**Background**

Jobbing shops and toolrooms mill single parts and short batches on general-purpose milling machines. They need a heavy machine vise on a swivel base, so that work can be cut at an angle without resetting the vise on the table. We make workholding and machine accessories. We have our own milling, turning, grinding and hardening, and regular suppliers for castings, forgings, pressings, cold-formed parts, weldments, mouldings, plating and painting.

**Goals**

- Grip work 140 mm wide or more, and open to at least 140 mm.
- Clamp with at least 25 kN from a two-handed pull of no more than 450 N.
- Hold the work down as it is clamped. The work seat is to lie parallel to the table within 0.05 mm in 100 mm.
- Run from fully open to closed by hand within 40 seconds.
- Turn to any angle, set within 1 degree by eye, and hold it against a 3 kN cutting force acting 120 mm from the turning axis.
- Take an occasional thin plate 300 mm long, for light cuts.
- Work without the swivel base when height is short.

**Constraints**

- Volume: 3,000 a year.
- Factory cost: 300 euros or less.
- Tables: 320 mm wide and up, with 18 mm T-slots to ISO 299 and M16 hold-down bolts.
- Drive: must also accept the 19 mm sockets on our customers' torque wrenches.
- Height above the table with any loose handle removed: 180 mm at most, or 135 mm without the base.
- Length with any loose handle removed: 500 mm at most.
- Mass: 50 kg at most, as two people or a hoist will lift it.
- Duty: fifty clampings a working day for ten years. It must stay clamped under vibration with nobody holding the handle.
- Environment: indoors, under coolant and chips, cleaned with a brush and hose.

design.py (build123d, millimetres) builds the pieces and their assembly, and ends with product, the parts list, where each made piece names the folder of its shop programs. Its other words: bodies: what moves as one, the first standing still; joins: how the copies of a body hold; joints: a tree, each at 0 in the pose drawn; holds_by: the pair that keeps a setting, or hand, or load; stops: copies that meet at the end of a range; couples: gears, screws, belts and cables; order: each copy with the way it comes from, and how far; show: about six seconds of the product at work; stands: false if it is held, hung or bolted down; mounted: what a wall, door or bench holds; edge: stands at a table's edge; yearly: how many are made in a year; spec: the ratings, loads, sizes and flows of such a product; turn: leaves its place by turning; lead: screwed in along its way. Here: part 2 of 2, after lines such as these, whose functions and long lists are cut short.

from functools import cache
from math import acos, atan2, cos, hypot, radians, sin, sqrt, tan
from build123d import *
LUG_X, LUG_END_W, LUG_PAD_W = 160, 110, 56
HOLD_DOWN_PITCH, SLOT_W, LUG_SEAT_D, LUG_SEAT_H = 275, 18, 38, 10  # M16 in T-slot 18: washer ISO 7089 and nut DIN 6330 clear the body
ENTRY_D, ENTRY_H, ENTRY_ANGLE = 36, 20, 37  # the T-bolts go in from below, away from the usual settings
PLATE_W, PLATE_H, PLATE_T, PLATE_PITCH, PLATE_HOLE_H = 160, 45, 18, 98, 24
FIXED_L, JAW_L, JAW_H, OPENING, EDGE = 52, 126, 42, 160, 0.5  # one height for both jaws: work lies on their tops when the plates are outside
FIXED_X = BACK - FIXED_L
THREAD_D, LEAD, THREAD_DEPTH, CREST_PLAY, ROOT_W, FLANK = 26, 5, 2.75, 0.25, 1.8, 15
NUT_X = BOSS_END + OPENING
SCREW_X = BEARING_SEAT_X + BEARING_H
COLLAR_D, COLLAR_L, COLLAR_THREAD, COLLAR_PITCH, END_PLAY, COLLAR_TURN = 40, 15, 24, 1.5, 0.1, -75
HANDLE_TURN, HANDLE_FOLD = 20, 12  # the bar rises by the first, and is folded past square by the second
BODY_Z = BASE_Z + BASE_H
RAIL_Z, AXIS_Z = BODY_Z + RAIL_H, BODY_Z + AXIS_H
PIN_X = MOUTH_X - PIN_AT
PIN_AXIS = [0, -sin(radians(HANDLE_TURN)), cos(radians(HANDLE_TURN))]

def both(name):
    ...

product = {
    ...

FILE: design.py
    "bodies": {
        "base": ["Swivel base-1"],
        "vise": ["Body-1", "Jaw key-1", "Fixed jaw-1", "Jaw plate-1", "Plate screw-1", "Plate screw-2", "Bearing housing washer-1",
                 *both("Jaw key screw"), *both("Lock washer"), *both("Jaw bolt"), *both("T-bolt"), *both("Swivel washer"), *both("Swivel nut")],
        "screw": ["Lead screw-1", "Collar-1", "Collar screw-1", "Bearing shaft washer-1", "Handle socket-1", "Handle pin-1", "Catch screw-1"],
        "slide": ["Nut-1", "Movable jaw-1", "Segment-1", "Adjusting screw-1", "Jaw plate-2", "Plate screw-3", "Plate screw-4"],
        "bar": ["Handle bar-1"],
    },
    "joins": [["Pivot-1", "Swivel base-1", "press"], ["Handle pin-1", "Handle socket-1", "press"]],
    "joints": [
        # Both swivel nuts are slackened before the body turns, and then draw the T-bolts tight again
        {"name": "swivel", "type": "hinge", "on": "base", "moves": "vise", "at": [0, 0, BODY_Z], "axis": [0, 0, 1], "holds_by": ["T-bolt-1", "Swivel base-1"]},
        {"name": "screw", "type": "hinge", "on": "vise", "moves": "screw", "at": [SCREW_X, 0, AXIS_Z], "axis": [1, 0, 0], "range": [-360 * OPENING / LEAD, 0],
         "holds_by": ["Lead screw-1", "Nut-1"]},
        {"name": "jaw", "type": "slide", "on": "vise", "moves": "slide", "at": [NUT_X, 0, RAIL_Z], "axis": [1, 0, 0], "range": [-OPENING, 0]},
        {"name": "fold", "type": "hinge", "on": "screw", "moves": "bar", "at": [PIN_X, 0, AXIS_Z], "axis": PIN_AXIS, "range": [0, 180 + 2 * HANDLE_FOLD], "holds_by": "hand"},
    ],
    "stops": [{"joint": "jaw", "at": 0, "between": ["Jaw plate-2", "Jaw plate-1"]},
              {"joint": "jaw", "at": -OPENING, "between": ["Nut-1", "Body-1"]},
              *[{"joint": "fold", "at": at, "between": ["Handle bar-1", "Handle socket-1"]} for at in (0, 180 + 2 * HANDLE_FOLD)]],
    "couples": [{"follows": "jaw", "drive": "screw", "ratio": LEAD / 360, "left": True, "between": ["Nut-1", "Lead screw-1"]}],
    "order": [
        {"group": "drive", "steps": [
            {"put": ["Lead screw-1"]},
            {"put": ["Bearing housing washer-1", "Bearing shaft washer-1"], "from": [-1, 0, 0], "travel": 110},
            {"put": ["Nut-1"], "from": [1, 0, 0], "travel": 60, "lead": -LEAD, "at": [NUT_X, 0, AXIS_Z]}]},
        {"group": "fixed jaw", "steps": [
            {"put": ["Fixed jaw-1"]},
            {"put": ["Jaw plate-1"], "from": [-1, 0, 0], "travel": 20},
            {"put": ["Plate screw-1", "Plate screw-2"], "from": [-1, 0, 0], "travel": 40}]},
        {"group": "movable jaw", "steps": [
            {"put": ["Movable jaw-1"]},
            {"put": ["Jaw plate-2"], "from": [1, 0, 0], "travel": 20},
            {"put": ["Plate screw-3", "Plate screw-4"], "from": [1, 0, 0], "travel": 40},
            {"put": ["Segment-1"], "path": [[-7, 0, 7], [-25, 0, 0], [0, 0, -50]]}]},
        {"group": "vise", "steps": [
            {"put": ["Body-1"]},
            {"put": ["@drive"], "from": [1, 0, 0], "travel": 460},
            {"put": ["Collar-1"], "from": [-1, 0, 0], "travel": 55},
            {"put": ["Collar screw-1"], "from": [0, -sin(radians(COLLAR_TURN)), cos(radians(COLLAR_TURN))], "travel": 12},
            {"put": ["@movable jaw"], "path": [[24, 0, 24], [0, 0, 30]]},
            {"put": ["Adjusting screw-1"], "from": [-1, 0, 0], "travel": 60},
            {"put": ["Jaw key-1"], "from": [0, 0, 1], "travel": 10},
            {"put": both("Jaw key screw"), "from": [0, 0, 1], "travel": 20},
            {"put": ["@fixed jaw"], "from": [0, 0, 1], "travel": 50},
            {"put": both("Lock washer"), "from": [0, 0, -1], "travel": 30},
            {"put": both("Jaw bolt"), "from": [0, 0, -1], "travel": 95}]},
        {"group": "handle", "steps": [
            {"put": ["Handle socket-1"]},
            {"put": ["Handle bar-1"], "from": [-1, 0, 0], "travel": 80},
            {"put": ["Handle pin-1"], "from": PIN_AXIS, "travel": 45}]},
        {"put": ["Swivel base-1"]},
        {"put": ["Pivot-1"], "from": [0, 0, 1], "travel": 30},
        *[{"put": [f"T-bolt-{n}"], "turn": {"at": [0, 0, 0], "axis": [0, 0, 1], "angle": ENTRY_ANGLE - at}, "from": [0, 0, -1], "travel": 80} for n, at in ((1, -90), (2, 90))],
        {"put": both("Table key"), "from": [0, 0, -1], "travel": 10},
        {"put": both("Key screw"), "from": [0, 0, -1], "travel": 25},
        {"put": ["@vise"], "from": [0, 0, 1], "travel": 45},
        {"put": both("Swivel washer"), "from": [0, 0, 1], "travel": 25},
        {"put": both("Swivel nut"), "from": [0, 0, 1], "travel": 25},
        {"put": ["@handle"], "from": [-1, 0, 0], "travel": 30},
        {"put": ["Catch screw-1"], "from": PIN_AXIS, "travel": 12},
    ],
    "show": [{"move": {"screw": -360 * 17}, "seconds": 3, "steady": True},
             {"move": {"swivel": 30}, "seconds": 1},
             {"move": {"screw": 0}, "seconds": 3, "steady": True}],
    "stands": False, "mounted": ["Swivel base-1"], "edge": [-1, 0, LUG_X + 20],  # the handle swings past the table's edge, or is folded to clear the table
    "spec": {"size": [493, 357, 176], "grams": 43250,  # with the handle on
             "mates": [["Table key-1", "T-slot 18 key"], ["Swivel base-1", f"holes {HOLD_DOWN_PITCH}"]],  # the holes are open slots, 18 wide
             "work": [{"drive": "screw", "by": "arm", "out": "jaw", "travel": OPENING, "newtons": 29000}],
             "loads": [{"on": "Jaw plate-1", "newtons": 29000, "way": [1, 0, 0], "at": [FIXED_X - PLATE_T, 0, RAIL_Z + PLATE_H / 2]},
                       {"joint": "screw", "newton_metres": 100}]},
}
